Subject: Driverless vehicle for moving bins between assembly stations

Hello,

Our assembly hall moves parts by hand trolley, and too much of the fitters' time goes into pushing. We want a low, flat-decked driverless vehicle that follows the 19 mm black tape already on our floor. We and our sister plants would take about 40 a year.

Each vehicle carries two bins of 600 x 400 mm, 50 kg in all, proved at 1.5 times that load. The bins must not slide in the hardest stop. It should travel at 1 m/s and run 4 hours on a charge. The electrics are 24 V, with a rated draw of 230 W. Our overnight charging points give 28.8 V and 5 A through two 4 mm safety plugs.

Routes are one-way loops on dry, smooth concrete, with ramps of 2%, changes of grade up to 5% and joints with 2 mm steps. At the aisle ends it must turn round inside a 1.1 m circle. Please keep it within 950 mm long and 700 mm wide, with the loading surface no higher than 270 mm. Our service lift table takes 65 kg, so the empty vehicle must weigh less.

People walk across these routes. The vehicle must stop by itself for anyone ahead, have an emergency stop at each end and comply with ISO 3691-4. Fitters start it, and choose between two stations, with a gloved hand or a foot. After a stop we must be able to push it away with the key off.

We understand that you have the usual workshop of a special-vehicle builder, for machining, welding, sheet metal, printing and assembly, with outside suppliers for castings, mouldings, extrusions, rubber, springs, coatings and circuit boards.

Regards,
Production Engineering

# The design

**What the route asks of the drive**

I budget 50 kg for the empty vehicle. The pieces add up to about 55 kg, so I use 55 kg for loads: 105 kg laden, 130 kg at proof load.

- Driving force: 21 N rolling + 21 N for the 2% ramp + 105 kg x 0.5 m/s² = 94 N.
- Torque per wheel, 150 mm diameter: 94 x 0.075 / 2 = 3.5 N m.
- Joints: a 2 mm step under two front casters at 148 N each asks about 126 N from a 50 mm caster wheel. Peak drive is 2 x 10 / 0.075 = 267 N, but grip governs: with rolling and ramp the tyres need a friction of (126 + 42) / 440 = 0.38.
- Change of grade: with casters 560 mm apart, 5% moves the floor at mid-length by 280 x 0.05 / 2 = 7 mm.

**Turning inside 1.1 m and keeping the tyres down**

| Choice | Taken | Alternative | Why it loses |
|---|---|---|---|
| Steering | two driven wheels at mid-length, four casters | one steered drive wheel, fixed axle 280 mm behind the middle | turns about that axle; the far corner sweeps 2 x √(300² + 680²) = 1.49 m |
| Drive wheels | sprung, ±9 mm | fixed to the frame | hang up to 7 mm clear in a 5% dip |
| Frame | slotted aluminium profile | welded 30 x 30 x 2 steel tube | 7.1 m weighs 12.5 kg, against about 8 kg with brackets, and needs a welding fixture |
| Battery | two sealed lead, 12 V 22 Ah | lithium pack | lighter, but needs a management system; the 65 kg limit allows lead |

The body is 800 x 600 mm, the footprint of the two bins. Its corners sweep 992 mm.

**Two gearmotors across 600 mm**

Each gearmotor is 165 mm long. Back to back they leave 34 mm between them, with the wheels on a 430 mm track. A 100 W, 3,000 rpm motor and 20:1 planetary gearbox give 150 rpm, or 1.18 m/s, and 5 N m rated. With both wheels at rated torque and speed the draw reaches the brief's 230 W: 157 W at the wheels / 0.81 for gearing and motor + 36 W for logic and brakes.

The wheel sits directly on the gearbox shaft. If the vehicle ever stands on its drive wheels alone at proof load, each carries 130 x 9.81 / 2 = 640 N, against the gearbox's 900 N rating; its maker must confirm that figure for a load 33 mm from the mounting face.

**A short upright slide for each wheel**

Each gearmotor hangs in a milled carrier on two 12 mm rods, 92 mm apart. The tyre's centre is 42 mm outboard of the rods and the bushes are 49 mm apart, so at 640 N each bush takes 640 x 42 / 49 / 2 = 274 N. A rod then sees at most 13.4 N m, or 137 MPa if its 10 mm turned end takes all of it.

Two springs of 93 N and 3.3 kg of unsprung mass load each tyre with about 220 N at mid travel, 163 N at full drop and 274 N at the top. A rubber buffer and rubber washers end the travel.

**Stopping for people, with the bins still on board**

Spring-applied brakes hold 0.25 x 20 = 5 N m per wheel, 133 N in all. From 1.18 m/s the laden vehicle needs 1.18² / (2 x 1.27) = 0.55 m, about 0.7 m with reaction. The safety scanner's field is 1.2 m long and 0.8 m wide. The scanner sits in a front niche, behind the bumper line.

Empty but for a light bin, braking reaches about 0.27 g. Rubber ribs on the deck should hold a bin to 0.6 g.

**Carrying 750 N on a thin deck**

The 4 mm deck spans 312 mm between two bearers. With 750 N along its centre line the stress is 29 MPa and the sag 1.7 mm. If one 736 mm bearer took all of it at mid-span, it would see 750 x 736 / 4 / 2,000 mm³ = 69 MPa. Deck screws stand between the ribs, with their heads 0.25 mm below the rib tops.

**Pieces for 40 vehicles a year**

At these numbers I avoid moulds and dies of our own, so most shapes come from cutting, folding and milling.

| Pieces | Material | Process and what it asks |
|---|---|---|
| Posts, rails, bearers | aluminium 6063-T6 | catalogue profile, sawn square; posts tapped |
| Bumper strips | EPDM | catalogue profile, cut |
| Floor plate, top frame, deck, panels | aluminium 5052-H32, 5, 5, 4 and 2 mm | laser, all flat; top frame countersunk and powder coated, deck and panels anodised |
| Niche, wheel housings, cross bridge, trays | aluminium 5052-H32, 2 mm | laser and fold; inside radius 2 mm |
| Caster brackets | steel S235, 3 mm | laser, fold, zinc |
| Carriers, guide feet, uprights, bridges | aluminium 6061-T6 | milled; the two seats in each carrier and each foot reamed in one set-up |
| Guide rods | hardened shaft steel | ends turned |
| Springs | spring steel | coiled |
| Battery straps | aluminium 5052-H32 | flat bar, bent |
| Deck ribs, stop washers | NBR | laser |
| Battery pads, liners | foam | laser |
| Sensor hoods | PETG | printed flat, without supports |
| Controller, line sensor boards | FR4 | etched and populated |

Gearmotors, wheels, casters, bushes, batteries, drivers, switchgear, scanner, operators and fasteners are bought.

**Following the tape and taking orders**

Line sensors sit 200 mm ahead of and behind the axle. While the tape is under a sensor, its eight channels at 12 mm pitch put at least one over the 19 mm width. Start and stop are 80 mm mushrooms, large enough for a boot. Two lit 60 mm mushrooms choose the station, as 30 mm buttons would be too small for a boot. The four stand 120 mm apart: a 110 mm boot centred on one misses the next by at least 120 - 40 - 55 = 25 mm. On a station mushroom it overlaps the reset button by 10 mm, but that lies 17 mm lower than the pressed mushroom. The controller takes a start or station order when the button is let go, and none if two were down together.

**Leads and the stop circuit**

Most power leads run along the left bearer and most signals along the right. Each side's motor, brake and encoder leads pass a 28 mm grommet, with slack for the suspension. Two contactors in series feed motors and brakes through separate poles, so a motor running down cannot hold its brake open. A release switch feeds the brakes past the contactors for pushing.

**Assembly and service**

1. Floor plate, lower rails, posts, casters.
2. Drive modules, built on the bench; then housings, cross bridge, line sensors and power tray.
3. Upper rails, bearers, bumpers, top frame and harness.
4. Panels with their controls, batteries, deck.

Six screws free the deck and open the way to the batteries. With the vehicle raised and a side panel off, a wheel slides off its shaft and drops through its well.

**Check against the brief**

| Target | Verdict |
|---|---|
| 40 a year | met: no dedicated moulds or dies |
| 50 kg, proof 75 kg | to be tested; deck and bearer see 29 and 69 MPa, against yield strengths of about 160 and 170 MPa |
| Two 600 x 400 bins | met; they overhang the outer ribs by 26 mm each side |
| Bins stay put | to be tested: 0.6 g grip against about 0.3 g |
| 1 m/s, 2% ramp | met: 1.18 m/s; 3.5 of 5 N m |
| 4 h | to be tested: 25 W of rolling, counted as 50 W for losses at light load, + 36 W = 86 W; 0.8 x 528 Wh / 86 W = 4.9 h |
| 24 V, 230 W | 24 V met; draw to be tested |
| Charging | met with the isolator on: 4 mm sockets, 10 A fuse; 22 Ah at 5 A fits a night |
| 5% grade change, 2 mm steps | travel met, 7 of 9 mm; steps to be tested |
| 1.1 m circle | met: 992 mm bare, 1,000 mm with the bins centred on the body; to be checked with the safety edges on |
| 950 x 700 x 270 mm | met: 842 x 606 x 242 mm over buttons, bumpers and screw heads; the safety edges have yet to fit in |
| Under 65 kg | met: about 55 kg, to be weighed |
| Stops for anyone ahead | to be tested: 0.7 m needed, 1.2 m watched |
| Follows 19 mm tape | to be tested |
| Emergency stop at each end | met; the front one lies 52 mm back in its niche |
| Start and station choice, glove or foot | met: 80 and 60 mm mushrooms, and a boot centred on one misses the next by 25 mm; the rear safety edge must leave them free |
| ISO 3691-4 | missed so far: turns on the spot are unguarded until the safety edges and the turning speed are worked out; then to be assessed |
| Pushing with key off | met from the battery with the isolator on; with a dead battery, open until the hall's 24 V pack is there |

Weak spots, all still open:

- The rear mushrooms stand 26 mm beyond the rear bumpers, so they take the first knock until the rear safety edge covers that depth.
- The scanner looks only forward, 145 mm above the floor. Turns on the spot are unguarded, so they are held to 0.3 m/s at the corners, with the sounder on. Before release, safety edges along the sides, round the corners and across the rear, there standing out beyond the mushrooms, must stop a turn at first touch; their depth and the turning speed have to be worked out together, within 950 x 700 mm and the 1.1 m circle.
- At full drop the brakes need a friction of 67 / 163 = 0.41 at the tyre, and more once the bushes drag. Stops across dips need a test.
- On a 5% crest the springs carry nearly all of an empty vehicle, so its casters may briefly leave the floor. Springs of a lower rate, still 93 N at mid travel, would ease this and the full drop; I must settle that rate before release.
- A dead battery cannot release the brakes. Each hall therefore gets a fused 24 V, 2 Ah pack with two 4 mm safety plugs and its own charger, delivered with the first vehicle. It plugs into the charging sockets and, with the isolator off, feeds the brakes through the release switch; at 0.6 A it lasts about 3 hours.

The model still lacks the safety edges and the halls' 24 V pack.

design.py (build123d, millimetres) builds the pieces and their assembly, and ends with product, the parts list, where each made piece names the folder of its shop programs. Part 1 of 3:

FILE: design.py
"""Line-guided transport vehicle: x to the right, y toward the front, z up, origin on the floor between the drive wheels."""

from itertools import accumulate
from math import radians, tan

from build123d import *


# Body
WIDTH, LENGTH, HEIGHT = 600, 800, 210
CLEARANCE = 25
FLOOR_T, FRAME_T, PANEL_T = 5, 5, 2  # thicknesses
VENTS, VENT_W, VENT_L = 8, 24, 16  # notches under the deck's front edge, 10 cm2, let charging gas out at the top
WINDOW_R = 20
FLOOR_Z, TOP_Z = CLEARANCE + FLOOR_T, CLEARANCE + HEIGHT
CLEAR = {3: 3.4, 4: 4.5, 5: 5.5, 6: 6.6, 8: 9}  # ISO 273 medium
CLINCH_HOLE = {4: 5.4, 5: 6.4, 6: 8.7}
PITCH = {3: 0.5, 4: 0.7, 5: 0.8, 6: 1, 8: 1.25}

# Catalogue profiles of the 30 mm series with the 8 mm slot, 30 x 30 and 30 x 60, and its buffer strip
RAIL, RAIL_BORE, RAIL_VOID, RAIL_WALL, RAIL_R = 30, 6.8, 3.6, 1.6, 2
SLOT_W, SLOT_LIP, SLOT_ROOM, SLOT_STRAIGHT, SLOT_DEPTH = 8.2, 2.2, 16.5, 5.2, 9
RAIL_X, RAIL_Y = WIDTH / 2 - PANEL_T - RAIL / 2, LENGTH / 2 - PANEL_T - RAIL / 2
POST_W, POST_D, POST_R, POST_WALL = 2 * RAIL, RAIL, 3, 2
POST_L, POST_THREAD = HEIGHT - FLOOR_T - FRAME_T, 18
POST_X, POST_BORES = RAIL_X - RAIL / 2, [(-RAIL / 2, 0), (RAIL / 2, 0)]
LOW_Z, HIGH_Z = FLOOR_Z + RAIL / 2, TOP_Z - FRAME_T - RAIL / 2
LONG_L, END_L = 2 * RAIL_Y - POST_D, 2 * POST_X - POST_W
BUMPER_X, BUMPER_W, BUMPER_H = RAIL_X - RAIL, 20, 10
BRACKET_LEG, BRACKET_W, BRACKET_T, BRACKET_HOLE = 28, 26, 4, 17

# Deck; its rubber ribs hold a bin to 0.6 g, and the hardest stop gives 0.3 g
RIBS, RIB_PITCH, RIB_W, RIB_H = 15, 38, 16, 3
DECK_W, DECK_L, DECK_T, DECK_R = RIBS * RIB_PITCH, 770, 4, 4
DECK_Y = (DECK_L - LENGTH) / 2 + PANEL_T
BEARER_X, DECK_SCREW_Y, FRAME_SCREW_X = 4.5 * RIB_PITCH, 340, 220

# Panels: x across, z above the floor
PANEL_GAP = 0.5
BUTTON_Z, MUSHROOM_X, REAR_MUSHROOM_X, BUTTON_X = 181, 141, 180, 60  # at the rear a 110 mm boot centred on one mushroom misses the next
MUSHROOM_D, STATION_D, MUSHROOM_H, BUTTON_D, BUTTON_STROKE = 80, 60, 34, 30, 5
BARREL_D, BARREL_L, OPERATOR_HOLE, BLOCK_L = 22, 18, 22.3, 48  # IEC 60947-5-1 D22
SOCKET_X, SOCKET_Z, SOCKET_HOLE, SOCKET_L = 13, 132, 12.2, 26
KEY_Z, KEY_D = 98, 25
BOND_X, BOND_Z = -120, 195
EYELET_T, EYELET_REACH, EYELET_L = 0.8, 11, 16
END_PANEL_SCREWS = [(-215, HIGH_Z), (0, HIGH_Z), (215, HIGH_Z), (-228, LOW_Z), (228, LOW_Z)]
SIDE_PANEL_SCREWS = [(y, z) for y in (-300, 0, 300) for z in (LOW_Z, HIGH_Z)]
SHEET_T, WALL_GAP, WALL_RELIEF = 2, 0.5, 0.5  # folded boxes

# The front niche holds the scanner and the front controls behind the line of the bumpers
NICHE_W, NICHE_H, NICHE_DEPTH, NICHE_LIP, NICHE_Z = 400, 104, 84, 15, CLEARANCE + HEIGHT / 2
NICHE_Y = LENGTH / 2 - PANEL_T - NICHE_DEPTH
NICHE_SCREWS = [(x, z) for x in (-170, 0, 170) for z in (-63, 63)]
ISOLATOR_X, RELEASE_X, SOUNDER_X, ISOLATOR_W, ISOLATOR_L = -MUSHROOM_X, -75, 70, 44, 60
SCANNER_W, SCANNER_H, SCANNER_BASE, SCANNER_CAP, SCANNER_GAP, SCANNER_THREAD = 80, 95, 50, 10, 3, 10
SCANNER_PLUG_D, SCANNER_PLUG_L, SCANNER_PLUG_Z, SCANNER_PLUG_HOLE = 16, 25, 25, 20
SCANNER_SCREWS = [(x, y) for x in (-30, 30) for y in (-25, 25)]
SCANNER_SET_BACK = NICHE_DEPTH - SCANNER_GAP - SCANNER_W / 2

# Drive module, measured outward from the gearbox face and from the axle
WHEEL_D, WHEEL_W, TRACK, TREAD = 150, 40, 430, 7
AXLE_Z, TRAVEL = WHEEL_D / 2, 9  # the wheels keep the floor where its grade changes by 6%; the casters take steps of 3 mm
GUIDE_W, MOUNT_T, WHEEL_GAP = 32, 7, 6
GUIDE_X = (TRACK - WHEEL_W - GUIDE_W) / 2 - WHEEL_GAP
DRIVE_X = GUIDE_X + GUIDE_W / 2 - MOUNT_T
CARRIER_L, CARRIER_BELOW, CARRIER_ABOVE, GEAR_ROOM = 124, 25, 37, 62
ROD_D, ROD_Y, ROD_SEAT_D, ROD_PRESS, ROD_SLIP, ROD_END, ROD_CHAMFER = 12, 46, 10, 0.04, 0.1, 0.5, 1
BUSH_D, BUSH_L, BUSH_FLANGE_D, BUSH_FLANGE_T = 14, 15, 20, 1
BUSH_PRESS, BUSH_PLAY, SEAT_POSITION = 0.05, 0.07, 0.02  # in an H7 seat the bore closes to E10, which leaves 0.03 to 0.11 on the h6 rod
FOOT_L, FOOT_T, FOOT_SCREW_Y, FOOT_RELIEF_W, FOOT_RELIEF = 200, 8, 91, 32, 3
DOWEL_D, DOWEL_Y, DOWEL_PRESS, DOWEL_SLIP = 5, 25, 0.02, 0.1
UPRIGHT_T, UPRIGHT_Y, UPRIGHT_SCREW_X, UPRIGHT_THREAD = 16, 74, 9, 14
BUFFER_D, BUFFER_H, STOP_D, STOP_GRIP = 25, 15, 26, 0.4
BRIDGE_L, BRIDGE_T, BRIDGE_SCREW_Y, BRIDGE_THREAD, BRIDGE_SINK = 2 * UPRIGHT_Y + UPRIGHT_T, 20, 62, 11, 10
BRIDGE_Z = AXLE_Z + CARRIER_ABOVE + TRAVEL + BUFFER_H
UPRIGHT_H, GUIDE_H = BRIDGE_Z - FLOOR_Z - FOOT_T, BRIDGE_Z + BRIDGE_T - FLOOR_Z
STOP_T = AXLE_Z - CARRIER_BELOW - BUSH_FLANGE_T - TRAVEL - FLOOR_Z - FOOT_T
# Two springs of 93 N and the unsprung weight press each tyre down with 220 N; its brake asks 67 N of grip.
SPRING_D, SPRING_WIRE, SPRING_COILS, SPRING_FREE, SPRING_SEAT_D, SPRING_SEAT = 20, 2, 9, 66, 22, 13
SPRING_L = BUFFER_H + TRAVEL + SPRING_SEAT - BUSH_FLANGE_T
UPRIGHT_SCREWS = [(x, y) for y in (-UPRIGHT_Y, UPRIGHT_Y) for x in (-UPRIGHT_SCREW_X, UPRIGHT_SCREW_X)]
FOOT_SCREWS = [(x, y) for y in (-FOOT_SCREW_Y, FOOT_SCREW_Y) for x in (-UPRIGHT_SCREW_X, UPRIGHT_SCREW_X)]
COUNTERBORE_D, COUNTERSINK_D, LEAD_IN = 10, 11.2, 0.5

# 60 mm planetary gearmotor: 40 pilot, 4 x M5 on 52, 14 shaft with DIN 6885 key and DIN 332 M5 centre hole
RATIO, GEAR_D, PILOT_D, PILOT_L, GEAR_PCD = 20, 60, 40, 3, 52
SHAFT_D, SHAFT_L, SHOULDER_AT, SHAFT_THREAD, KEY_W, KEYWAY_TO = 14, 35, 4, 12.5, 5, 9.3
GEAR_L, MOTOR_L, BRAKE_L, ENCODER_L = 66, 60, 24, 15

# The bought wheel sits on the gearbox shaft, whose bearings carry it; a screw and washer draw its hub against the shoulder
WHEEL_AT, HUB_D, HUB_END, END_WASHER_D, END_WASHER_T = MOUNT_T + WHEEL_GAP, 28, SHAFT_L + 1, 22, 4
RIM_D, RIM_T, RIM_FILLET, WEB_T, WEB_HOLES, WEB_HOLE_D, WEB_PCD, TYRE_EDGE = WHEEL_D - 2 * TREAD, 5, 3, 8, 6, 24, 86, 2

# Each wheel turns in a housing that the side panel closes. The well reaches the side rail, so that the wheel slides off its shaft and drops through
HOUSING_SPAN, HOUSING_H, HOUSING_FOOT, HOUSING_GAP, HOUSING_SLOT = WHEEL_D + 10, WHEEL_D + TRAVEL + 4 - FLOOR_Z, 20, 1, 50
HOUSING_X = WIDTH / 2 - PANEL_T - HOUSING_GAP
HOUSING_L = HOUSING_X - GUIDE_X - GUIDE_W / 2 - HOUSING_GAP
HOUSING_SLOT_H = AXLE_Z + TRAVEL + HOUSING_SLOT / 2 - FLOOR_Z
HOUSING_NOTCH, HOUSING_SCREW = (RAIL, RAIL + HOUSING_GAP), (-65, 93)
WHEEL_WELL_X = HOUSING_X - HOUSING_L + SHEET_T
WHEEL_WELL_W, WHEEL_WELL_L, WHEEL_WELL_R = RAIL_X - RAIL / 2 - WHEEL_WELL_X, WHEEL_D + 8, 4

# Casters, and the raised brackets that close their wells; air comes in low, by the open corners of these
CASTER_X, CASTER_Y, CASTER_H, CASTER_D, CASTER_TRAIL = 213, 280, 70, 50, 20
CASTER_PLATE, CASTER_PLATE_T, CASTER_HOLES, CASTER_WELL = 60, 2.5, 46, 100
HAT_T, HAT_SPAN, HAT_FOOT, HAT_W = 3, 104, 27, CASTER_WELL
HAT_SCREWS = [(x, y) for x in (-25, 25) for y in (-70, 70)]
CASTER_SCREWS = [(x * CASTER_HOLES / 2, y * CASTER_HOLES / 2) for x in (-1, 1) for y in (-1, 1)]

# Batteries
BATTERY_L, BATTERY_W, BATTERY_H, BATTERY_Y = 181, 77, 167, 125
POLE_X, POLE_Y, POLE_Z, POLE_W, POLE_T = 78, 30, 159, 12, 10
FUSE_W, FUSE_T, FUSE_H, FUSE_TAB, FUSE_LEAD = 18, 14, 40, 4, 24
LINER_L, LINER_W, LINER_T, LINER_SQUEEZE = 60, 16, 5, 1.5  # foam takes up the 1 mm by which cases vary either way
BATTERY_ROOM = 2 * (LINER_T - LINER_SQUEEZE)
TRAY_L, TRAY_W, TRAY_H = 236, BATTERY_W + BATTERY_ROOM, 22
PAD_L, PAD_W, PAD_T, PAD_SQUEEZE = 150, 32, 12, 4
STRAP_SPAN, STRAP_W, STRAP_T, STRAP_FOOT, STRAP_SCREW_X = BATTERY_L + BATTERY_ROOM, 35, 4, 20, 108
STRAP_H = BATTERY_H + PAD_T - PAD_SQUEEZE

# Cross bridge with drivers and controller
CROSS_L, CROSS_W, CROSS_LIP, CROSS_LIP_L = 2 * GUIDE_X + GUIDE_W, 144, 20, 2 * GUIDE_X - GUIDE_W - 12
CROSS_Z = BRIDGE_Z + BRIDGE_T
DRIVER_X, DRIVER_L, DRIVER_W, DRIVER_H, DRIVER_BASE_T, DRIVER_SCREW_Y = 147, 80, 70, 30, 2, 41
DRIVER_PLUG, DRIVER_PLUG_Y, SIGNAL_X, SAFE_OFF_Y = (16, 18, 10), 10, -34, -22
GROMMET_X, GROMMET_HOLE, GROMMET_BORE = 78, 32, 28  # the motor's plugs, 21 across corners, pass beside the other leads
BOARD_T, BOARD_R, BOARD_HOLE, STANDOFF_D, STANDOFF_L = 1.6, 2, 3.2, 4.2, 10
CONTROL_L, CONTROL_W = 120, 100
CONTROL_HOLES = [(x, y) for x in (-55, 55) for y in (-45, 45)]
CONTROL_Z, PLUG_H = CROSS_Z + STANDOFF_L, 11
CONTROL_PLUGS = {  # JST XH: x, y, poles, turn
    "supply": (-53, -28, 2, 90), "left driver": (-53, 0, 3, 90), "right driver": (53, 0, 3, 90),
    "start": (-22, -43, 2, 0), "left station": (0, -43, 4, 0), "right station": (24, -43, 4, 0),
    "safety": (53, -14, 2, 90), "rear line": (53, -30, 6, 90), "front line": (53, 26, 6, 90),
    "sounder": (6, 43, 2, 0), "run": (26, 43, 3, 0)}

# Line sensors
LINE_Y, CHANNELS, CHANNEL_PITCH = 200, 8, 12
LINE_L, LINE_W, LINE_HOLE_X, LINE_PLUG = 116, 34, 53, (34, 12)
HOOD_L, HOOD_W, HOOD_H, HOOD_R, HOOD_RECESS, HOOD_SCREW_X = 148, 42, 10, 6, 3, 67
INSERT_HOLE = {3: 4, 4: 5}
HOOD_INSERT_L, INSERT_HEAD_D, INSERT_HEAD_T, INSERT_HEAD_ROOM = 6, 8, 1, 8.5
CELL_W, CELL_L, LEAD_ROOM = 10, 12, (20, 6, 4)
LINE_Z = CLEARANCE - HOOD_RECESS

# Power tray with switchgear on an EN 60715 top-hat rail
POWER_Y, POWER_SPAN, POWER_W, POWER_H, POWER_FOOT = -275, 268, 100, 18, 20
POWER_SCREWS = [(x, y) for x in (-147, 147) for y in (-41, 41)]
DIN_L, DIN_W, DIN_H, DIN_SCREW_XS = 312, 35, 7.5, (-115, 0, 115)
DIN_Z = FLOOR_Z + POWER_H + SHEET_T
SWITCHGEAR = {  # width, length, height
    "End clamp": (8, 44, 36), "Terminal block": (26, 66, 50), "Fuse holder": (18, 78, 64), "Contactor": (45, 58, 66), "Safety relay": (45, 99, 100)}
SWITCHGEAR["Two-pole terminal block"] = SWITCHGEAR["Terminal block"]
POLE_WALL = (2, 60, 4)
DIN_ROW = ["End clamp", *["Terminal block"] * 3, *["Fuse holder"] * 3, *["Contactor"] * 2, "Safety relay", "Two-pole terminal block", "End clamp"]
DIN_EDGES = list(accumulate((SWITCHGEAR[n][0] for n in DIN_ROW), initial=0))
DIN_XS = [(a + b - DIN_EDGES[-1]) / 2 for a, b in zip(DIN_EDGES, DIN_EDGES[1:])]
CLIP_W, CLIP_H, CLIP_YS, LANE = 30, 38, (-185, -90, 90, 185), 8
LANE_X = BEARER_X - RAIL / 2 - CLIP_W / 2

BOTH = (-1, 1)
CORNERS = [(a, b) for b in BOTH for a in BOTH]
ON_BASE = (Align.CENTER, Align.CENTER, Align.MIN)
UNDER_BASE = (Align.CENTER, Align.CENTER, Align.MAX)
UP, DOWN, RIGHT, LEFT, AHEAD, BACK = (0, 0, 1), (0, 0, -1), (1, 0, 0), (-1, 0, 0), (0, 1, 0), (0, -1, 0)
UNDERSIDE = Plane((0, 0, 0), x_dir=RIGHT, z_dir=DOWN)

FLOOR_SCREWS = [(s * RAIL_X, y, AHEAD) for s in BOTH for y in (-330, -110, 110, 330)] + [(x, s * RAIL_Y, RIGHT) for s in BOTH for x in (-130, 130)]
POST_SCREWS = [(a * x, b * RAIL_Y) for a, b in CORNERS for x in (BUMPER_X, RAIL_X)]
FRAME_SCREWS = [(a * FRAME_SCREW_X, b * RAIL_Y) for a, b in CORNERS]
DECK_SCREWS = [(s * BEARER_X, y) for s in BOTH for y in (-DECK_SCREW_Y, 0, DECK_SCREW_Y)]
ROUND_DOWELS = [(s * GUIDE_X, -s * DOWEL_Y) for s in BOTH]
MODULE_SCREWS = [(s * GUIDE_X + x, y) for s in BOTH for x, y in FOOT_SCREWS]
HAT_FOOT_SCREWS = [(a * CASTER_X + x, b * CASTER_Y + y) for a, b in CORNERS for x, y in HAT_SCREWS]
STRAP_SCREWS = [(a * STRAP_SCREW_X, b * BATTERY_Y) for a, b in CORNERS]
POWER_FOOT_SCREWS = [(x, POWER_Y + y) for x, y in POWER_SCREWS]
HOUSING_SCREWS = [(a * (HOUSING_X + HOUSING_SCREW[0]), b * HOUSING_SCREW[1]) for a, b in CORNERS]
FLOOR_NUTS = STRAP_SCREWS + POWER_FOOT_SCREWS + HOUSING_SCREWS
HOOD_SCREWS = [(a * HOOD_SCREW_X, b * LINE_Y) for a, b in CORNERS]
CROSS_SCREWS = [(a * GUIDE_X, b * BRIDGE_SCREW_Y) for a, b in CORNERS]
DRIVER_SCREWS = [(a * DRIVER_X, b * DRIVER_SCREW_Y) for a in BOTH for b in BOTH]
GROMMETS = [(s * GROMMET_X, 0) for s in BOTH]


# Sketches that several pieces share

def slot_sketch():
    """One T-slot, its mouth at the origin and its floor toward -y."""
    floor = SLOT_ROOM / 2 - (SLOT_DEPTH - SLOT_STRAIGHT)
    half = [(SLOT_W / 2, 0), (SLOT_W / 2, -SLOT_LIP), (SLOT_ROOM / 2, -SLOT_LIP), (SLOT_ROOM / 2, -SLOT_STRAIGHT), (floor, -SLOT_DEPTH)]
    with BuildSketch() as slot:
        Polygon(*[(-x, y) for x, y in half], *half[::-1], align=None)
    return slot.sketch


def rail_section():
    slot = slot_sketch()
    with BuildSketch() as section:
        RectangleRounded(RAIL, RAIL, RAIL_R)
        with PolarLocations(RAIL / 2, 4):
            add(slot, rotation=-90, mode=Mode.SUBTRACT)
        Circle(RAIL_BORE / 2, mode=Mode.SUBTRACT)
        spacing = RAIL - 2 * RAIL_WALL - RAIL_VOID
        with GridLocations(spacing, spacing, 2, 2):
            RectangleRounded(RAIL_VOID, RAIL_VOID, 0.8, mode=Mode.SUBTRACT)
    return section.sketch


def post_section():
    """Two cells of the rail, with the two slots at the outer corner closed. Its inside is hollow between the two bores."""
    slot = slot_sketch()
    core, floor, waist = RAIL / 2 - SLOT_DEPTH, SLOT_ROOM / 2 - (SLOT_DEPTH - SLOT_STRAIGHT), (RAIL - SLOT_ROOM) / 2 - POST_WALL
    quarter = [(RAIL / 2 - core, floor), (waist, floor + RAIL / 2 - core - waist), (waist, POST_D / 2 - POST_WALL)]
    half = quarter + [(-x, y) for x, y in quarter[::-1]]
    with BuildSketch() as section:
        RectangleRounded(POST_W, POST_D, POST_R)
        for x, _ in POST_BORES:
            with Locations((x, 0)), PolarLocations(RAIL / 2, 3, 90 if x < 0 else -90, 270):
                add(slot, rotation=-90, mode=Mode.SUBTRACT)
        with Locations((RAIL / 2, 0)), PolarLocations((RAIL - SLOT_LIP) / 2, 2, 0, 180):
            Rectangle(SLOT_LIP, SLOT_W)
        Polygon(*half, *[(-x, -y) for x, y in half], align=None, mode=Mode.SUBTRACT)
        with GridLocations(POST_W - 2 * RAIL_WALL - RAIL_VOID, POST_D - 2 * RAIL_WALL - RAIL_VOID, 2, 2):
            RectangleRounded(RAIL_VOID, RAIL_VOID, 1.4, mode=Mode.SUBTRACT)
        with Locations(*POST_BORES):
            Circle(RAIL_BORE / 2, mode=Mode.SUBTRACT)
    return section.sketch


def bumper_section():
    """A hollow D on a T-foot that grips the lips of the slot."""
    with BuildSketch() as section:
        RectangleRounded(BUMPER_W, 2 * BUMPER_H, 6)
        split(bisect_by=Plane.XZ, keep=Keep.BOTTOM)
        with Locations((0, BUMPER_H / 2)):
            SlotOverall(BUMPER_W - 7, BUMPER_H - 4.5, mode=Mode.SUBTRACT)
        Rectangle(SLOT_W - 0.4, SLOT_LIP, align=(Align.CENTER, Align.MAX))
        with Locations((0, -SLOT_LIP)):
            Rectangle(SLOT_ROOM - 3.5, 2, align=(Align.CENTER, Align.MAX))
    return section.sketch


def plate_outline():
    """The footprint of the frame, whose edge the panels cover."""
    with BuildSketch() as outline:
        RectangleRounded(WIDTH - 2 * PANEL_T, LENGTH - 2 * PANEL_T, POST_R)
    return outline.sketch


def hat_section(span, height, foot, t):
    """A top hat of sheet on y = 0, span wide and height high inside, bent at a radius of one thickness."""
    a, b = span / 2, span / 2 + t
    with BuildSketch() as section:
        Polygon((0, height), (a, height), (a, 0), (b + foot, 0), (b + foot, t), (b, t), (b, height + t), (0, height + t), align=None)
        for corner, r in (((a, height), t), ((b, t), t), ((a, 0), 2 * t), ((b, height + t), 2 * t)):
            fillet(section.vertices().sort_by_distance(corner)[0], r)
        mirror(about=Plane.YZ)
    return section.sketch


def channel_section(span, height, t):
    """A U of sheet on y = 0, span wide inside and height high outside."""
    with BuildSketch() as section:
        Rectangle(span + 2 * t, height, align=(Align.CENTER, Align.MIN))
        fillet(section.vertices().group_by(Axis.Y)[0], 2 * t)
        with Locations((0, t + height)):
            RectangleRounded(span, 2 * height, t, mode=Mode.SUBTRACT)
    return section.sketch


def wall_width(span, t):
    return span - 2 * (t + WALL_RELIEF)


def folded_box(span, height, foot, t, length):
    """A top hat along X, closed at both ends by walls that are bent down from its roof, length apart inside."""
    hat, walls = hat_section(span, height, foot, t), channel_section(length, height + t - WALL_GAP, t)
    with BuildPart() as box:
        extrude(Plane.YZ * hat, length / 2 - t, both=True)
        extrude(Plane((0, 0, height + t), x_dir=RIGHT, z_dir=AHEAD) * walls, wall_width(span, t) / 2, both=True)
    return box.part


def turned(*outline):
    """A section through a round piece, as (radius, z), ready to revolve about Z."""
    with BuildSketch(Plane.XZ) as section:
        Polygon(*outline, align=None)
    return section.sketch


# Frame and skin

def make_corner_post():
    with BuildPart() as post:
        extrude(post_section(), POST_L, dir=UP)
        with Locations((0, 0, 0), (0, 0, POST_L - POST_THREAD)), Locations(*POST_BORES):
            Cylinder(8 / 2, POST_THREAD, align=ON_BASE, mode=Mode.SUBTRACT)
    return post.part


def make_long_rail():
    with BuildPart() as rail:
        extrude(rail_section(), LONG_L, dir=UP)
    return rail.part


def make_end_rail():
    with BuildPart() as rail:
        extrude(rail_section(), END_L, dir=UP)
    return rail.part


def make_bumper_strip():
    with BuildPart() as strip:
        extrude(bumper_section(), POST_L, dir=UP)
    return strip.part


def make_floor_plate():
    outline = plate_outline()
    with BuildPart() as plate:
        with BuildSketch():
            add(outline)
            with GridLocations(2 * WHEEL_WELL_X + WHEEL_WELL_W, 0, 2, 1):
                RectangleRounded(WHEEL_WELL_W, WHEEL_WELL_L, WHEEL_WELL_R, mode=Mode.SUBTRACT)
            with GridLocations(2 * CASTER_X, 2 * CASTER_Y, 2, 2):
                Circle(CASTER_WELL / 2, mode=Mode.SUBTRACT)
            with GridLocations(0, 2 * LINE_Y, 1, 2):
                RectangleRounded(LINE_L + 2, LINE_W + 2, 3, mode=Mode.SUBTRACT)
            for d, places in ((CLEAR[8], POST_SCREWS), (CLEAR[6], [p[:2] for p in FLOOR_SCREWS] + HAT_FOOT_SCREWS), (CLEAR[5], MODULE_SCREWS + HOOD_SCREWS),
                              (CLINCH_HOLE[5], FLOOR_NUTS), (DOWEL_D + DOWEL_SLIP, ROUND_DOWELS)):
                with Locations(*places):
                    Circle(d / 2, mode=Mode.SUBTRACT)
            with Locations(*[(s * GUIDE_X, s * DOWEL_Y) for s in BOTH]):
                SlotOverall(8, DOWEL_D + 2 * DOWEL_SLIP, rotation=90, mode=Mode.SUBTRACT)
        extrude(amount=FLOOR_T)
    return plate.part


def make_top_frame():
    outline = plate_outline()
    with BuildPart() as frame:
        with BuildSketch():
            add(outline)
            RectangleRounded(2 * BEARER_X - RAIL, LONG_L, WINDOW_R, mode=Mode.SUBTRACT)
            with GridLocations(RAIL_X + BEARER_X, 0, 2, 1):
                RectangleRounded(RAIL_X - BEARER_X - RAIL, LONG_L, WINDOW_R, mode=Mode.SUBTRACT)
            with Locations((0, LONG_L / 2 - WINDOW_R / 2)), GridLocations(RIB_PITCH, 0, VENTS, 1):
                RectangleRounded(VENT_W, 2 * VENT_L + WINDOW_R, 4, mode=Mode.SUBTRACT)
            with Locations(*DECK_SCREWS):
                Circle(CLEAR[6] / 2, mode=Mode.SUBTRACT)
        extrude(amount=FRAME_T)
        with Locations(*[(x, y, FRAME_T) for x, y in FRAME_SCREWS]):
            CounterSinkHole(CLEAR[5] / 2, COUNTERSINK_D / 2, counter_sink_angle=90)
    return frame.part


def make_deck():
    with BuildPart() as deck:
        with BuildSketch():
            RectangleRounded(DECK_W, DECK_L, DECK_R)
            with Locations(*[(x, y - DECK_Y) for x, y in DECK_SCREWS]):
                Circle(CLEAR[6] / 2, mode=Mode.SUBTRACT)
        extrude(amount=DECK_T)
    return deck.part


def make_deck_rib():
    with BuildPart() as rib:
        with BuildSketch():
            RectangleRounded(RIB_W, DECK_L, 2)
        extrude(amount=RIB_H)
    return rib.part


def panel(length, holes):
    """A flat panel, its lower edge at y = CLEARANCE; holes: (diameter, places)."""
    with BuildPart() as sheet:
        with BuildSketch():
            with Locations((0, CLEARANCE + HEIGHT / 2)):
                RectangleRounded(length - 2 * PANEL_GAP, HEIGHT, 1)
            for d, places in holes:
                with Locations(*places):
                    Circle(d / 2, mode=Mode.SUBTRACT)
        extrude(amount=PANEL_T)
    return sheet.part


def make_control_panel():
    row = [(x, BUTTON_Z) for x in (-REAR_MUSHROOM_X, -BUTTON_X, 0, BUTTON_X, REAR_MUSHROOM_X)]
    return panel(END_L, [(CLEAR[5], END_PANEL_SCREWS), (OPERATOR_HOLE, row + [(0, KEY_Z)]),
                         (SOCKET_HOLE, [(s * SOCKET_X, SOCKET_Z) for s in BOTH]), (CLEAR[4], [(BOND_X, BOND_Z)])])


def make_front_panel():
    blank = panel(END_L, [(CLEAR[5], END_PANEL_SCREWS), (CLEAR[5], [(x, NICHE_Z + z) for x, z in NICHE_SCREWS])])
    with BuildPart() as sheet:
        add(blank)
        with BuildSketch():
            with Locations((0, NICHE_Z)):
                RectangleRounded(NICHE_W, NICHE_H, 4)
        extrude(amount=PANEL_T, mode=Mode.SUBTRACT)
    return sheet.part


def niche_holes():
    return [(OPERATOR_HOLE, [(x, 0) for x in (ISOLATOR_X, RELEASE_X, SOUNDER_X, MUSHROOM_X)]), (SCANNER_PLUG_HOLE, [(0, SCANNER_PLUG_Z - NICHE_H / 2)])]


def make_front_niche():
    """Z points into the vehicle from the back of the front panel, Y up."""
    box = folded_box(NICHE_H, NICHE_DEPTH, NICHE_LIP, SHEET_T, NICHE_W)
    with BuildPart() as niche:
        add(box)
        for d, places in niche_holes() + [(CLINCH_HOLE[4], NICHE_SCREWS)]:
            with Locations(*places):
                Hole(d / 2)
        with Locations(*[Plane((x, 0, SCANNER_SET_BACK - y), z_dir=BACK) for x, y in SCANNER_SCREWS]):
            Cylinder(CLEAR[5] / 2, NICHE_H, align=ON_BASE, mode=Mode.SUBTRACT)
    return niche.part


def make_side_panel():
    return panel(LONG_L, [(CLEAR[5], SIDE_PANEL_SCREWS)])


# Drive module

def mouths(part, d):
    """The edges of all bores of that diameter."""
    return part.edges().filter_by(GeomType.CIRCLE).filter_by(lambda e: abs(2 * e.radius - d) < 0.001)


def make_guide_foot():
    with BuildPart() as foot:
        Box(GUIDE_W, FOOT_L, FOOT_T, align=ON_BASE)
        # Room for the gearbox when the wheel drops
        with Locations((0, 0, FOOT_T)):
            Box(GUIDE_W, FOOT_RELIEF_W, FOOT_RELIEF, align=UNDER_BASE, mode=Mode.SUBTRACT)
        with Locations(UNDERSIDE):
            with GridLocations(0, 2 * ROD_Y, 1, 2):
                Hole(ROD_SEAT_D / 2)
            with GridLocations(0, 2 * DOWEL_Y, 1, 2):
                CounterSinkHole((DOWEL_D - DOWEL_PRESS) / 2, DOWEL_D / 2 + LEAD_IN, counter_sink_angle=90)
            with Locations(*FOOT_SCREWS):
                Hole(5 / 2)
            with Locations(*UPRIGHT_SCREWS):
                CounterSinkHole(CLEAR[5] / 2, COUNTERSINK_D / 2, counter_sink_angle=90)
        chamfer(mouths(foot, ROD_SEAT_D).group_by(Axis.Z)[-1], LEAD_IN)
    return foot.part


def make_guide_upright():
    with BuildPart() as upright:
        Box(GUIDE_W, UPRIGHT_T, UPRIGHT_H, align=ON_BASE)
        for end in (Plane.XY.offset(UPRIGHT_H), UNDERSIDE):
            with Locations(end), GridLocations(2 * UPRIGHT_SCREW_X, 0, 2, 1):
                Cylinder(5 / 2, UPRIGHT_THREAD, align=UNDER_BASE, mode=Mode.SUBTRACT)
                Cylinder((5 - PITCH[5]) / 2, UPRIGHT_THREAD + 3, align=UNDER_BASE, mode=Mode.SUBTRACT)
    return upright.part


def make_guide_bridge():
    with BuildPart() as bridge:
        Box(GUIDE_W, BRIDGE_L, BRIDGE_T, align=ON_BASE)
        with Locations(UNDERSIDE):
            with GridLocations(0, 2 * ROD_Y, 1, 2):
                CounterBoreHole((ROD_D + ROD_SLIP) / 2, SPRING_SEAT_D / 2, SPRING_SEAT)
            Hole(6 / 2)
        with Locations(Plane.XY.offset(BRIDGE_T)):
            with Locations(*UPRIGHT_SCREWS):
                CounterBoreHole(CLEAR[5] / 2, COUNTERBORE_D / 2, BRIDGE_SINK)
            with GridLocations(0, 2 * BRIDGE_SCREW_Y, 1, 2):
                Cylinder(5 / 2, BRIDGE_THREAD, align=UNDER_BASE, mode=Mode.SUBTRACT)
                Hole((5 - PITCH[5]) / 2)
        chamfer(mouths(bridge, ROD_D + ROD_SLIP).group_by(Axis.Z)[0], LEAD_IN)
    return bridge.part


def make_guide_rod():
    """Its turned end is pressed into the foot as far as the shoulder."""
    with BuildPart() as rod:
        Cylinder((ROD_SEAT_D + ROD_PRESS) / 2, FOOT_T - ROD_END, align=ON_BASE)
        with Locations((0, 0, FOOT_T - ROD_END)):
            Cylinder(ROD_D / 2, GUIDE_H - FOOT_T - ROD_END, align=ON_BASE)
        ends = rod.edges().filter_by(GeomType.CIRCLE).sort_by(Axis.Z)
        chamfer([ends[0], ends[-1]], ROD_CHAMFER)
    return rod.part


def make_carrier():
    """Z along the axle from the gearbox face, Y up. The gearbox lies in an arch, so that the wheel runs close to its bearings."""
    back = MOUNT_T - GUIDE_W
    with BuildPart() as carrier:
        with Locations((0, -CARRIER_BELOW, back)):
            Box(CARRIER_L, CARRIER_BELOW + CARRIER_ABOVE, GUIDE_W, align=(Align.CENTER, Align.MIN, Align.MIN))
        with BuildSketch():
            Circle(GEAR_ROOM / 2)
            Rectangle(GEAR_ROOM, GEAR_ROOM, align=(Align.CENTER, Align.MAX))
        extrude(amount=back, mode=Mode.SUBTRACT)
        with Locations(UNDERSIDE):
            CounterSinkHole(PILOT_D / 2, PILOT_D / 2 + LEAD_IN, MOUNT_T, counter_sink_angle=90)
        with PolarLocations(GEAR_PCD / 2, 4, 45):
            Hole(CLEAR[5] / 2)
        with Locations(Plane((0, CARRIER_ABOVE, back + GUIDE_W / 2), z_dir=AHEAD, x_dir=RIGHT)), GridLocations(2 * ROD_Y, 0, 2, 1):
            Hole(BUSH_D / 2)
        chamfer(mouths(carrier, BUSH_D), LEAD_IN)
    return carrier.part


def make_wheel_housing():
    """Half a folded box, open at x = 0 toward the side panel; its wall has a slot for the hub, and its legs clear the side rail."""
    box = folded_box(HOUSING_SPAN, HOUSING_H, HOUSING_FOOT, SHEET_T, 2 * (HOUSING_L - SHEET_T))
    with BuildPart() as housing:
        add(box)
        split(bisect_by=Plane.YZ, keep=Keep.BOTTOM)
        with BuildSketch(Plane.XZ):
            RectangleRounded(2 * HOUSING_NOTCH[0], 2 * HOUSING_NOTCH[1], 1)
        extrude(amount=HOUSING_SPAN, both=True, mode=Mode.SUBTRACT)
        with BuildSketch(Plane.YZ):
            RectangleRounded(HOUSING_SLOT, 2 * HOUSING_SLOT_H, 4)
        extrude(amount=-HOUSING_L, mode=Mode.SUBTRACT)
        with Locations(*[(HOUSING_SCREW[0], s * HOUSING_SCREW[1]) for s in BOTH]):
            Hole(CLEAR[6] / 2)
    return housing.part


def ring(outside, bore, height):
    with BuildPart() as part:
        with BuildSketch():
            Circle(outside / 2)
            Circle(bore / 2, mode=Mode.SUBTRACT)
        extrude(amount=height)
    return part.part


def make_spring():
    return ring(SPRING_D, SPRING_D - 2 * SPRING_WIRE, SPRING_L)


def make_stop_washer():
    return ring(STOP_D, ROD_D - STOP_GRIP, STOP_T)


# Brackets, trays and hoods

def make_caster_bracket():
    box = folded_box(HAT_SPAN, CASTER_H - FLOOR_Z, HAT_FOOT, HAT_T, HAT_W)
    with BuildPart() as bracket:
        add(box)
        with Locations(*HAT_SCREWS, *CASTER_SCREWS):
            Hole(CLINCH_HOLE[6] / 2)
    return bracket.part


def make_battery_tray():
    section = channel_section(TRAY_W, TRAY_H, SHEET_T)
    with BuildPart() as tray:
        extrude(Plane.YZ * section, TRAY_L / 2, both=True)
        with GridLocations(2 * STRAP_SCREW_X, 0, 2, 1):
            Hole(CLEAR[6] / 2)
    return tray.part


def make_battery_strap():
    section = hat_section(STRAP_SPAN, STRAP_H, STRAP_FOOT, STRAP_T)
    with BuildPart() as strap:
        extrude(Plane.XZ * section, STRAP_W / 2, both=True)
        with GridLocations(2 * STRAP_SCREW_X, 0, 2, 1):
            Hole(CLEAR[6] / 2)
    return strap.part


def make_battery_pad():
    with BuildPart() as pad:
        with BuildSketch():
            RectangleRounded(PAD_L, PAD_W, 2)
        extrude(amount=PAD_T)
    return pad.part


def make_battery_liner():
    with BuildPart() as liner:
        with BuildSketch():
            RectangleRounded(LINER_L, LINER_W, 2)
        extrude(amount=LINER_T)
    return liner.part


def make_power_tray():
    section = hat_section(POWER_SPAN, POWER_H, POWER_FOOT, SHEET_T)
    with BuildPart() as tray:
        extrude(Plane.XZ * section, POWER_W / 2, both=True)
        with Locations(*POWER_SCREWS):
            Hole(CLEAR[6] / 2)
        with Locations(*[(x, 0) for x in DIN_SCREW_XS]):
            Hole(CLINCH_HOLE[5] / 2)
    return tray.part


def cross_bridge_holes():
    return [(CLEAR[6], CROSS_SCREWS), (CLINCH_HOLE[4], DRIVER_SCREWS), (GROMMET_HOLE, GROMMETS), (STANDOFF_D, CONTROL_HOLES)]


def make_cross_bridge():
    """A channel, lips down, that ties the two guide frames; its web runs on over them."""
    section = channel_section(CROSS_W + 2 * SHEET_T, CROSS_LIP, SHEET_T)
    with BuildPart() as bridge:
        extrude(Plane((0, 0, SHEET_T), x_dir=AHEAD, z_dir=LEFT) * section, CROSS_LIP_L / 2, both=True)
        with BuildSketch():
            RectangleRounded(CROSS_L, CROSS_W - 2 * SHEET_T, 4)
        extrude(amount=SHEET_T)
        for d, places in cross_bridge_holes():
            with Locations(*places):
                Hole(d / 2)
    return bridge.part


def make_sensor_hood():
    seat = HOOD_H - HOOD_RECESS
    with BuildPart() as hood:
        with BuildSketch():
            RectangleRounded(HOOD_L, HOOD_W, HOOD_R)
        extrude(amount=HOOD_H)
        chamfer(hood.edges().group_by(Axis.Z)[0], 2)
        with BuildSketch(Plane.XY.offset(seat)):
            RectangleRounded(LINE_L + 1, LINE_W + 1, 2)
        extrude(amount=HOOD_RECESS, mode=Mode.SUBTRACT)
        # One cell for each channel, and room for the plug's leads
        with BuildSketch():
            with GridLocations(CHANNEL_PITCH, 0, CHANNELS, 1):
                RectangleRounded(CELL_W, CELL_L, 1)
        extrude(amount=seat, mode=Mode.SUBTRACT)
        with Locations((*LINE_PLUG, seat)):
            Box(*LEAD_ROOM, align=UNDER_BASE, mode=Mode.SUBTRACT)
        with Locations((0, 0, HOOD_H)):
            with GridLocations(2 * LINE_HOLE_X, 0, 2, 1):
                Hole(INSERT_HOLE[3] / 2)
            with GridLocations(2 * HOOD_SCREW_X, 0, 2, 1):
                CounterBoreHole(INSERT_HOLE[4] / 2, INSERT_HEAD_ROOM / 2, INSERT_HEAD_T)
    return hood.part


def bare_board(length, width, holes):
    with BuildPart() as board:
        with BuildSketch():
            RectangleRounded(length, width, BOARD_R)
            with Locations(*holes):
                Circle(BOARD_HOLE / 2, mode=Mode.SUBTRACT)
        extrude(amount=BOARD_T)
    return board.part


def make_controller_board():
    return bare_board(CONTROL_L, CONTROL_W, CONTROL_HOLES)


def make_line_sensor_board():
    return bare_board(LINE_L, LINE_W, [(s * LINE_HOLE_X, 0) for s in BOTH])


# Bought fasteners

def screw(d, length, head, key, key_depth):
    """head: its outline as (radius, z), from the shank to the top."""
    top = head[-1][1]
    with BuildPart() as part:
        revolve(turned((0, -length), (d / 2 - 0.5, -length), (d / 2, 0.5 - length), *head, (0, top)), Axis.Z)
        with BuildSketch(Plane.XY.offset(top)):
            RegularPolygon(key / 2, 6, major_radius=False)
        extrude(amount=-key_depth, mode=Mode.SUBTRACT)
    return part.part


def make_button_screw(d, length):
    across, high, key = {3: (5.7, 1.65, 2), 4: (7.6, 2.2, 2.5), 5: (9.5, 2.75, 3), 6: (10.5, 3.3, 4), 8: (14, 4.4, 5)}[d]
    r = across / 2
    return screw(d, length, [(d / 2, 0), (r, 0), (r, 0.15 * high), (0.9 * r, 0.4 * high), (0.45 * r, high)], key, 0.6 * high)


def make_cap_screw(length):
    return screw(5, length, [(2.5, 0), (4.25, 0), (4.25, 4.5), (3.85, 5)], 4, 2.75)


def make_countersunk_screw(length):
    return screw(5, length, [(2.5, -3.1), (COUNTERSINK_D / 2, 0)], 3, 2)


def make_hex_nut(d, flats, height):
    with BuildPart() as nut:
        with BuildSketch():
            RegularPolygon(flats / 2, 6, major_radius=False)
            Circle(d / 2, mode=Mode.SUBTRACT)
        extrude(amount=height)
    return nut.part


def make_clinch_nut(d):
    across, high = {4: (7.9, 2), 5: (8.7, 2), 6: (11, 4)}[d]
    shank = CLINCH_HOLE[d] / 2
    with BuildPart() as nut:
        revolve(turned((d / 2, -0.9), (shank, -0.9), (shank, 0), (across / 2, 0), (across / 2, high), (d / 2, high)), Axis.Z)
    return nut.part


def make_insert(d, length):
    with BuildPart() as insert:
        revolve(turned((d / 2, -length), (INSERT_HOLE[d] / 2, -length), (INSERT_HOLE[d] / 2, 0), (d / 2, 0)), Axis.Z)
    return insert.part


def make_headed_insert():
    """Its head lies flush with the hood and bears on the floor plate, so that the screw clamps metal only."""
    plain = make_insert(4, HOOD_INSERT_L)
    with BuildPart() as insert:
        add(plain)
        Cylinder(INSERT_HEAD_D / 2, INSERT_HEAD_T, align=UNDER_BASE)
        Hole(4 / 2)
    return insert.part


def make_dowel():
    with BuildPart() as dowel:
        Cylinder(DOWEL_D / 2, 12, align=ON_BASE)
        chamfer(dowel.edges().filter_by(GeomType.CIRCLE), 0.5)
    return dowel.part


def make_slot_nut(d):
    """Origin in the mouth of the slot, which runs along X."""
    half = [(3.9, -0.7), (3.9, -SLOT_LIP), (7, -SLOT_LIP), (7, -5.5), (5, -7.5)]
    with BuildPart() as nut:
        with BuildSketch(Plane.YZ):
            Polygon(*[(-y, z) for y, z in half], *half[::-1], align=None)
        extrude(amount=8, both=True)
        Hole(d / 2)
    return nut.part


def make_corner_bracket():
    """One leg on z = 0 along X, the other on x = 0 along Z."""
    with BuildPart() as bracket:
        with BuildSketch(Plane.XZ):
            Polygon((0, 0), (BRACKET_LEG, 0), (BRACKET_LEG, BRACKET_T), (BRACKET_T, BRACKET_LEG), (0, BRACKET_LEG), align=None)
        extrude(amount=BRACKET_W / 2, both=True)
        with Locations((BRACKET_T, 0, BRACKET_T)):
            Box(BRACKET_LEG, BRACKET_W - 5, BRACKET_LEG, align=(Align.MIN, Align.CENTER, Align.MIN), mode=Mode.SUBTRACT)
        with Locations((BRACKET_HOLE, 0, 0), Plane((0, 0, BRACKET_HOLE), z_dir=RIGHT)):
            Hole(CLEAR[6] / 2)
    return bracket.part


# Bought parts of the running gear

def make_bush():
    """The underside of its flange is z = 0."""
    bore, seat, flange, end = (ROD_D + BUSH_PLAY) / 2, (BUSH_D + BUSH_PRESS) / 2, BUSH_FLANGE_D / 2, BUSH_FLANGE_T - BUSH_L
    with BuildPart() as bush:
        revolve(turned((bore, end), (seat, end), (seat, 0), (flange, 0), (flange, BUSH_FLANGE_T), (bore, BUSH_FLANGE_T)), Axis.Z)
    return bush.part


def make_buffer():
    with BuildPart() as buffer:
        Cylinder(BUFFER_D / 2, BUFFER_H, align=ON_BASE)
        fillet(buffer.edges().group_by(Axis.Z)[-1], 3)
        Cylinder(6 / 2, 15, align=UNDER_BASE)
    return buffer.part


def make_rim():
    """The centre of the bought wheel; z = 0 is the gearbox face, as for the tyre."""
    bore, hub, inside, r, web, outer = SHAFT_D / 2, HUB_D / 2, RIM_D / 2 - RIM_T, RIM_D / 2, HUB_END - WEB_T, WHEEL_AT + WHEEL_W
    with BuildPart() as rim:
        with BuildSketch(Plane.XZ) as section:
            Polygon((bore, SHOULDER_AT + LEAD_IN), (bore + LEAD_IN, SHOULDER_AT), (hub, SHOULDER_AT), (hub, web), (inside, web), (inside, WHEEL_AT), (r, WHEEL_AT),
                    (r, outer), (inside, outer), (inside, HUB_END), (bore, HUB_END), align=None)
            fillet(section.vertices().filter_by(lambda v: v.X > bore and v.Y in (web, HUB_END)), RIM_FILLET)
        revolve(axis=Axis.Z)
        with BuildSketch():
            Rectangle(KEYWAY_TO, KEY_W, align=(Align.MIN, Align.CENTER))
            with PolarLocations(WEB_PCD / 2, WEB_HOLES):
                Circle(WEB_HOLE_D / 2)
        extrude(amount=HUB_END, mode=Mode.SUBTRACT)
    return rim.part


def make_tyre():
    with BuildPart() as tyre:
        with BuildSketch(Plane.XZ) as section:
            with Locations((RIM_D / 2, WHEEL_AT)):
                Rectangle(TREAD, WHEEL_W, align=(Align.MIN, Align.MIN))
            fillet(section.vertices().group_by(Axis.X)[-1], TYRE_EDGE)
        revolve(axis=Axis.Z)
    return tyre.part


def make_gearbox_case():
    """Z along the output shaft from the mounting face, Y up; the other parts of the gearmotor share that origin."""
    r, flange = GEAR_D / 2, 16
    with BuildPart() as case:
        Cylinder(r, GEAR_L, align=UNDER_BASE)
        Cylinder(PILOT_D / 2 - 0.01, PILOT_L, align=ON_BASE)
        with BuildSketch(Plane.XY.offset(-GEAR_L)):
            RectangleRounded(GEAR_D + 1, GEAR_D + 1, 6)
        extrude(amount=flange)
        revolve(turned((0, PILOT_L), (8.55, PILOT_L), (8.55, -18), (22, -18), (22, flange - GEAR_L), (12, flange - GEAR_L), (12, -GEAR_L), (0, -GEAR_L)), Axis.Z, mode=Mode.SUBTRACT)
        with PolarLocations(GEAR_PCD / 2, 4, 45):
            Cylinder(5 / 2, 12, align=UNDER_BASE, mode=Mode.SUBTRACT)
    return case.part


def make_gearbox_output():
    r = SHAFT_D / 2 - 0.01
    with BuildPart() as output:
        revolve(turned((0, -36), (5.5, -36), (5.5, -49), (21, -49), (21, -18.1), (8.5, -18.1), (8.5, SHOULDER_AT), (r, SHOULDER_AT), (r, SHAFT_L - 1), (r - 1, SHAFT_L), (0, SHAFT_L)), Axis.Z)
        with Locations((0, 0, SHAFT_L)):
            Hole(5 / 2, SHAFT_THREAD)
        with BuildSketch(Plane.YZ.offset(4)):
            with Locations((0, 19.5)):
                SlotOverall(25, KEY_W - 0.02, rotation=90)
        extrude(amount=5)
    return output.part


def make_motor_stator():
    with BuildPart() as stator:
        with BuildSketch(Plane.XY.offset(-GEAR_L)) as frame:
            Rectangle(GEAR_D, GEAR_D)
            chamfer(frame.vertices(), 8)
        extrude(amount=-MOTOR_L)
        with Locations((0, 0, -GEAR_L)):
            Hole(8.1 / 2)
        with Locations((0, 0, -GEAR_L - MOTOR_L / 2)):
            Cylinder(15.5, MOTOR_L - 16, mode=Mode.SUBTRACT)
        with Locations(Plane((GEAR_D / 2, 0, GROMMET_X - DRIVE_X), z_dir=RIGHT)):
            Cylinder(6, 6, align=ON_BASE)
    return stator.part


def make_motor_rotor():
    """Sun pinion, magnets, brake disc and code disc on one shaft."""
    a, b = -GEAR_L - 8.1, -GEAR_L - MOTOR_L + 8.1
    brake, code = -GEAR_L - MOTOR_L - 4, -GEAR_L - MOTOR_L - BRAKE_L - 6
    with BuildPart() as rotor:
        revolve(turned((0, code - 1), (13, code - 1), (13, code), (4, code), (4, brake - 3), (19, brake - 3), (19, brake), (4, brake),
                       (4, b), (15, b), (15, a), (4, a), (4, -48), (5, -48), (5, -37), (0, -37)), Axis.Z)
    return rotor.part


def make_brake():
    top = -GEAR_L - MOTOR_L
    with BuildPart() as brake:
        revolve(turned((4.5, top - BRAKE_L), (26, top - BRAKE_L), (26, top), (4.5, top), (4.5, top - 3.7), (20, top - 3.7), (20, top - 7.3), (4.5, top - 7.3)), Axis.Z)
        with Locations(Plane((0, 24, top - BRAKE_L / 2), z_dir=AHEAD)):
            Cylinder(4, 6, align=ON_BASE)
    return brake.part


def make_encoder():
    top = -GEAR_L - MOTOR_L - BRAKE_L
    with BuildPart() as encoder:
        revolve(turned((0, top - ENCODER_L), (19, top - ENCODER_L), (21, top - ENCODER_L + 2), (21, top), (4.5, top), (4.5, top - 4), (15, top - 4), (15, top - 9), (0, top - 9)), Axis.Z)
        with Locations(Plane((-19, 0, top - ENCODER_L / 2), z_dir=LEFT)):
            Cylinder(4.5, 8, align=ON_BASE)
    return encoder.part


def make_caster_plate():
    """Origin on the floor under the swivel, as for the fork."""
    under = CASTER_H - CASTER_PLATE_T
    with BuildPart() as plate:
        with BuildSketch(Plane.XY.offset(under)):
            RectangleRounded(CASTER_PLATE, CASTER_PLATE, 6)
            with Locations(*CASTER_SCREWS):
                Circle(CLEAR[6] / 2, mode=Mode.SUBTRACT)
        extrude(amount=CASTER_PLATE_T)
        revolve(turned((0, 54), (10, 54), (10, 56.9), (5, 56.9), (5, 62), (20, 62), (22, under), (0, under)), Axis.Z)
    return plate.part


def make_caster_fork():
    axle = (-CASTER_TRAIL, CASTER_D / 2)
    with BuildPart() as fork:
        with BuildSketch(Plane.YZ):
            Polygon((-15, 58), (axle[0] - 9, axle[1]), (axle[0] + 7, axle[1] - 5), (15, 52), (15, 58), align=None)
            with Locations(axle):
                Circle(9.5)
        extrude(amount=14, both=True)
        Box(23, 100, 60, align=ON_BASE, mode=Mode.SUBTRACT)
        revolve(turned((5.05, 57), (21, 57), (21, 61.95), (5.05, 61.95)), Axis.Z)
        with Locations(Plane((0, *axle), z_dir=RIGHT)):
            Cylinder(4, 34)
    return fork.part


def make_caster_wheel():
    r = CASTER_D / 2
    with BuildPart() as wheel:
        with BuildSketch(Plane.XZ) as section:
            Polygon((4.05, -11.4), (8, -11.4), (9, -7), (18, -7), (19, -10), (r, -10), (r, 10), (19, 10), (18, 7), (9, 7), (8, 11.4), (4.05, 11.4), align=None)
            fillet(section.vertices().group_by(Axis.X)[-1], 3)
        revolve(axis=Axis.Z)
    return wheel.part


# Bought controls: the panel's outer face is z = 0

def make_mushroom_base():
    r = BARREL_D / 2
    with BuildPart() as base:
        revolve(turned((0, -BARREL_L), (r, -BARREL_L), (r, 0), (20, 0), (20, 8), (18, 10), (6.05, 10), (6.05, -6), (8.2, -6), (8.2, -15), (0, -15)), Axis.Z)
    return base.part


def make_mushroom_head(d=MUSHROOM_D):
    r, under = d / 2, 10 + BUTTON_STROKE
    with BuildPart() as head:
        with BuildSketch(Plane.XZ):
            with BuildLine():
                Polyline((0, MUSHROOM_H), (0, -9), (8, -9), (8, -6), (6, -6), (6, under), (r - 3, under), (r - 3, 8), (r, 8), (r, 13))
                EllipticalCenterArc((0, 13), r, MUSHROOM_H - 13, start_angle=0, arc_size=90)
            make_face()
        revolve(axis=Axis.Z)
    return head.part


def make_bezel(d, cap_d):
    """The front ring and threaded barrel of a button, with a seat for its lens or lock."""
    r = BARREL_D / 2
    with BuildPart() as bezel:
        revolve(turned((0, -BARREL_L), (r, -BARREL_L), (r, 0), (d / 2, 0), (d / 2, 4), (d / 2 - 1.5, 7), (cap_d / 2, 7), (cap_d / 2, 2), (0, 2)), Axis.Z)
    return bezel.part


def make_lens():
    r = BUTTON_D / 2 - 3
    with BuildPart() as lens:
        with BuildSketch(Plane.XZ):
            with BuildLine():
                Polyline((0, 12), (0, 2), (r, 2), (r, 8))
                EllipticalCenterArc((0, 8), r, 4, start_angle=0, arc_size=90)
            make_face()
        revolve(axis=Axis.Z)
    return lens.part

def make_key_barrel():
    with BuildPart() as barrel:
        with Locations((0, 0, 2)):
            Cylinder(5, 6, align=ON_BASE)
        with Locations((0, 0, 4)):
            Box(1.6, 7, 4, align=ON_BASE, mode=Mode.SUBTRACT)
    return barrel.part


def spindle_section():
    """A knob's spindle, which its collar keeps in the bezel."""
    return turned((0, -10), (6, -10), (6, -6), (4, -6), (4, 2), (0, 2))


def make_knob_bezel():
    plain, spindle = make_bezel(BUTTON_D, BUTTON_D - 6), spindle_section()
    with BuildPart() as bezel:
        add(plain)
        revolve(spindle, Axis.Z, mode=Mode.SUBTRACT)
    return bezel.part


def make_knob():
    d, spindle = BUTTON_D - 6, spindle_section()
    with BuildPart() as knob:
        revolve(spindle, Axis.Z)
        with BuildSketch(Plane.XY.offset(2)):
            Circle(d / 2)
        extrude(amount=6)
        with BuildSketch(Plane.XY.offset(8)):
            SlotOverall(d - 1, 7, rotation=90)
        extrude(amount=14)
    return knob.part


def make_contact_block(width=30, depth=26, length=BLOCK_L):
    with BuildPart() as block:
        with Locations((0, 0, -PANEL_T)):
            Cylinder(14.5, 22, align=UNDER_BASE)
        with BuildSketch(Plane.XY.offset(-length)):
            RectangleRounded(width, depth, 2)
        extrude(amount=length - 22)
        Cylinder(BARREL_D / 2, BARREL_L + 2, align=UNDER_BASE, mode=Mode.SUBTRACT)
    return block.part


def make_charging_socket():
    with BuildPart() as socket:
        revolve(turned((0, -SOCKET_L), (2, -SOCKET_L), (2, -18), (6, -18), (6, 0), (7, 0), (7, 2), (6.5, 2.5), (4.3, 2.5), (4.3, -8), (3.2, -8), (3.2, 1.5), (2, 1.5), (2, -15), (0, -15)), Axis.Z)
    return socket.part


def make_eyelet():
    """A ring terminal whose upright sleeve holds the resistor."""
    with BuildPart() as eyelet:
        with BuildSketch():
            with Locations((0, EYELET_REACH / 2)):
                SlotCenterToCenter(EYELET_REACH, 8, rotation=90)
            Circle(CLEAR[4] / 2, mode=Mode.SUBTRACT)
        extrude(amount=EYELET_T)
        with Locations((0, EYELET_REACH)):
            Cylinder(2.5, EYELET_L, align=ON_BASE)
    return eyelet.part


def make_sounder():
    r = BARREL_D / 2
    with BuildPart() as sounder:
        revolve(turned((0, -40), (r - 2, -40), (r - 2, -BARREL_L), (r, -BARREL_L), (r, 0), (15, 0), (15, 5), (13, 7), (0, 7)), Axis.Z)
        with Locations((0, 0, 7)), PolarLocations(7, 6):
            Cylinder(1.5, 4, align=UNDER_BASE, mode=Mode.SUBTRACT)
    return sounder.part


def make_scanner():
    """It stands on z = 0 and looks along Y; its M12 plug points back."""
    with BuildPart() as scanner:
        with BuildSketch() as plan:
            Rectangle(SCANNER_W, SCANNER_W)
            fillet(plan.vertices().group_by(Axis.Y)[-1], 15)
        extrude(amount=SCANNER_BASE)
        with Locations(Plane((0, -SCANNER_W / 2, SCANNER_PLUG_Z), z_dir=BACK)):
            Cylinder(SCANNER_PLUG_D / 2, SCANNER_PLUG_L, align=ON_BASE)
        with Locations(*SCANNER_SCREWS):
            Cylinder(5 / 2, SCANNER_THREAD, align=ON_BASE, mode=Mode.SUBTRACT)
    return scanner.part


def make_scanner_window():
    r, under = SCANNER_W / 2 - 1, SCANNER_H - SCANNER_CAP
    with BuildPart() as window:
        revolve(turned((0, SCANNER_BASE), (r - 9, SCANNER_BASE), (r - 2, under), (r, under), (r, SCANNER_H - 2), (r - 2, SCANNER_H), (0, SCANNER_H)), Axis.Z)
    return window.part


# Bought electrics

def make_battery():
    with BuildPart() as battery:
        Box(BATTERY_L, BATTERY_W, BATTERY_H, align=ON_BASE)
        fillet(battery.edges().filter_by(Axis.Z) + battery.edges().group_by(Axis.Z)[0], 3)
        with Locations((0, POLE_Y + 1, POLE_Z - POLE_W / 2)):
            with GridLocations(2 * POLE_X + 4, 0, 2, 1):
                Box(28, 20, 14, align=ON_BASE, mode=Mode.SUBTRACT)
            with Locations((0, -1)), GridLocations(2 * POLE_X, 0, 2, 1):
                Box(POLE_W, POLE_T, POLE_W, align=ON_BASE)
        with Locations(Plane((-POLE_X, POLE_Y, POLE_Z), z_dir=AHEAD)):
            Cylinder(5 / 2, POLE_T, mode=Mode.SUBTRACT)
    return battery.part


def make_pole_fuse():
    """Its tab lies on the plus pole at z = 0, Y up; the screw sinks into its insulating case."""
    with BuildPart() as fuse:
        Box(POLE_W, POLE_W - 1, FUSE_TAB, align=ON_BASE)
        with BuildSketch(Plane.XY.offset(FUSE_TAB)):
            with Locations((0, (FUSE_W - FUSE_H) / 2)):
                RectangleRounded(FUSE_W, FUSE_H, 3)
            Circle(POLE_W / 2 - 1, mode=Mode.SUBTRACT)
        extrude(amount=FUSE_T)
        Hole(CLEAR[5] / 2)
    return fuse.part


def make_motor_driver():
    """Motor and encoder plugs on the -x end; bus plug, safe torque off plug and supply terminals on top."""
    with BuildPart() as driver:
        with BuildSketch():
            RectangleRounded(DRIVER_L, 2 * DRIVER_SCREW_Y + 12, 3)
            with GridLocations(0, 2 * DRIVER_SCREW_Y, 1, 2):
                Circle(CLEAR[4] / 2, mode=Mode.SUBTRACT)
        extrude(amount=DRIVER_BASE_T)
        Box(DRIVER_L, DRIVER_W, DRIVER_H, align=ON_BASE)
        with Locations((DRIVER_L / 4, 0, DRIVER_H)), GridLocations(0, 8, 1, 8):
            Box(DRIVER_L / 2, 4, 8, align=UNDER_BASE, mode=Mode.SUBTRACT)
        with Locations(*[(-DRIVER_L / 2, s * DRIVER_PLUG_Y, DRIVER_H - 8) for s in BOTH]):
            Box(*DRIVER_PLUG)
        with Locations((SIGNAL_X, 0, DRIVER_H), (SIGNAL_X, SAFE_OFF_Y, DRIVER_H)):
            Box(8, 12, 6, align=ON_BASE)
        with Locations((LANE_X - DRIVER_X, 0, DRIVER_H)):
            Box(24, 10, 6, align=ON_BASE)
    return driver.part


def make_grommet():
    r, bore = GROMMET_HOLE / 2, GROMMET_BORE / 2
    with BuildPart() as grommet:
        revolve(turned((bore, -2), (r, -2), (r + 1, 0), (r, 0), (r, SHEET_T), (r + 2, SHEET_T), (r + 2, SHEET_T + 2), (bore, SHEET_T + 2)), Axis.Z)
    return grommet.part


def make_din_rail():
    half = [(0, 0), (13.5, 0), (13.5, DIN_H - 1), (DIN_W / 2, DIN_H - 1), (DIN_W / 2, DIN_H), (12.5, DIN_H), (12.5, 1), (0, 1)]
    with BuildPart() as rail:
        with BuildSketch(Plane.YZ):
            Polygon(*half, align=None)
            mirror(about=Plane.YZ)
        extrude(amount=DIN_L / 2, both=True)
        with Locations(*[(x, 0) for x in DIN_SCREW_XS]):
            Hole(6.2 / 2)
    return rail.part


TERMINALS = {
    "End clamp": [], "Terminal block": [(x, y) for x in (-6, 6) for y in (-24, -8, 8, 24)], "Fuse holder": [(x, y) for x in (-4, 4) for y in (-30, 30)],
    "Contactor": [(x, y) for x in (-15, -5, 5, 15) for y in (-22, 22)], "Safety relay": [(x, y) for x in (-15, -5, 5, 15) for y in (-42, -28, 28, 42)]}
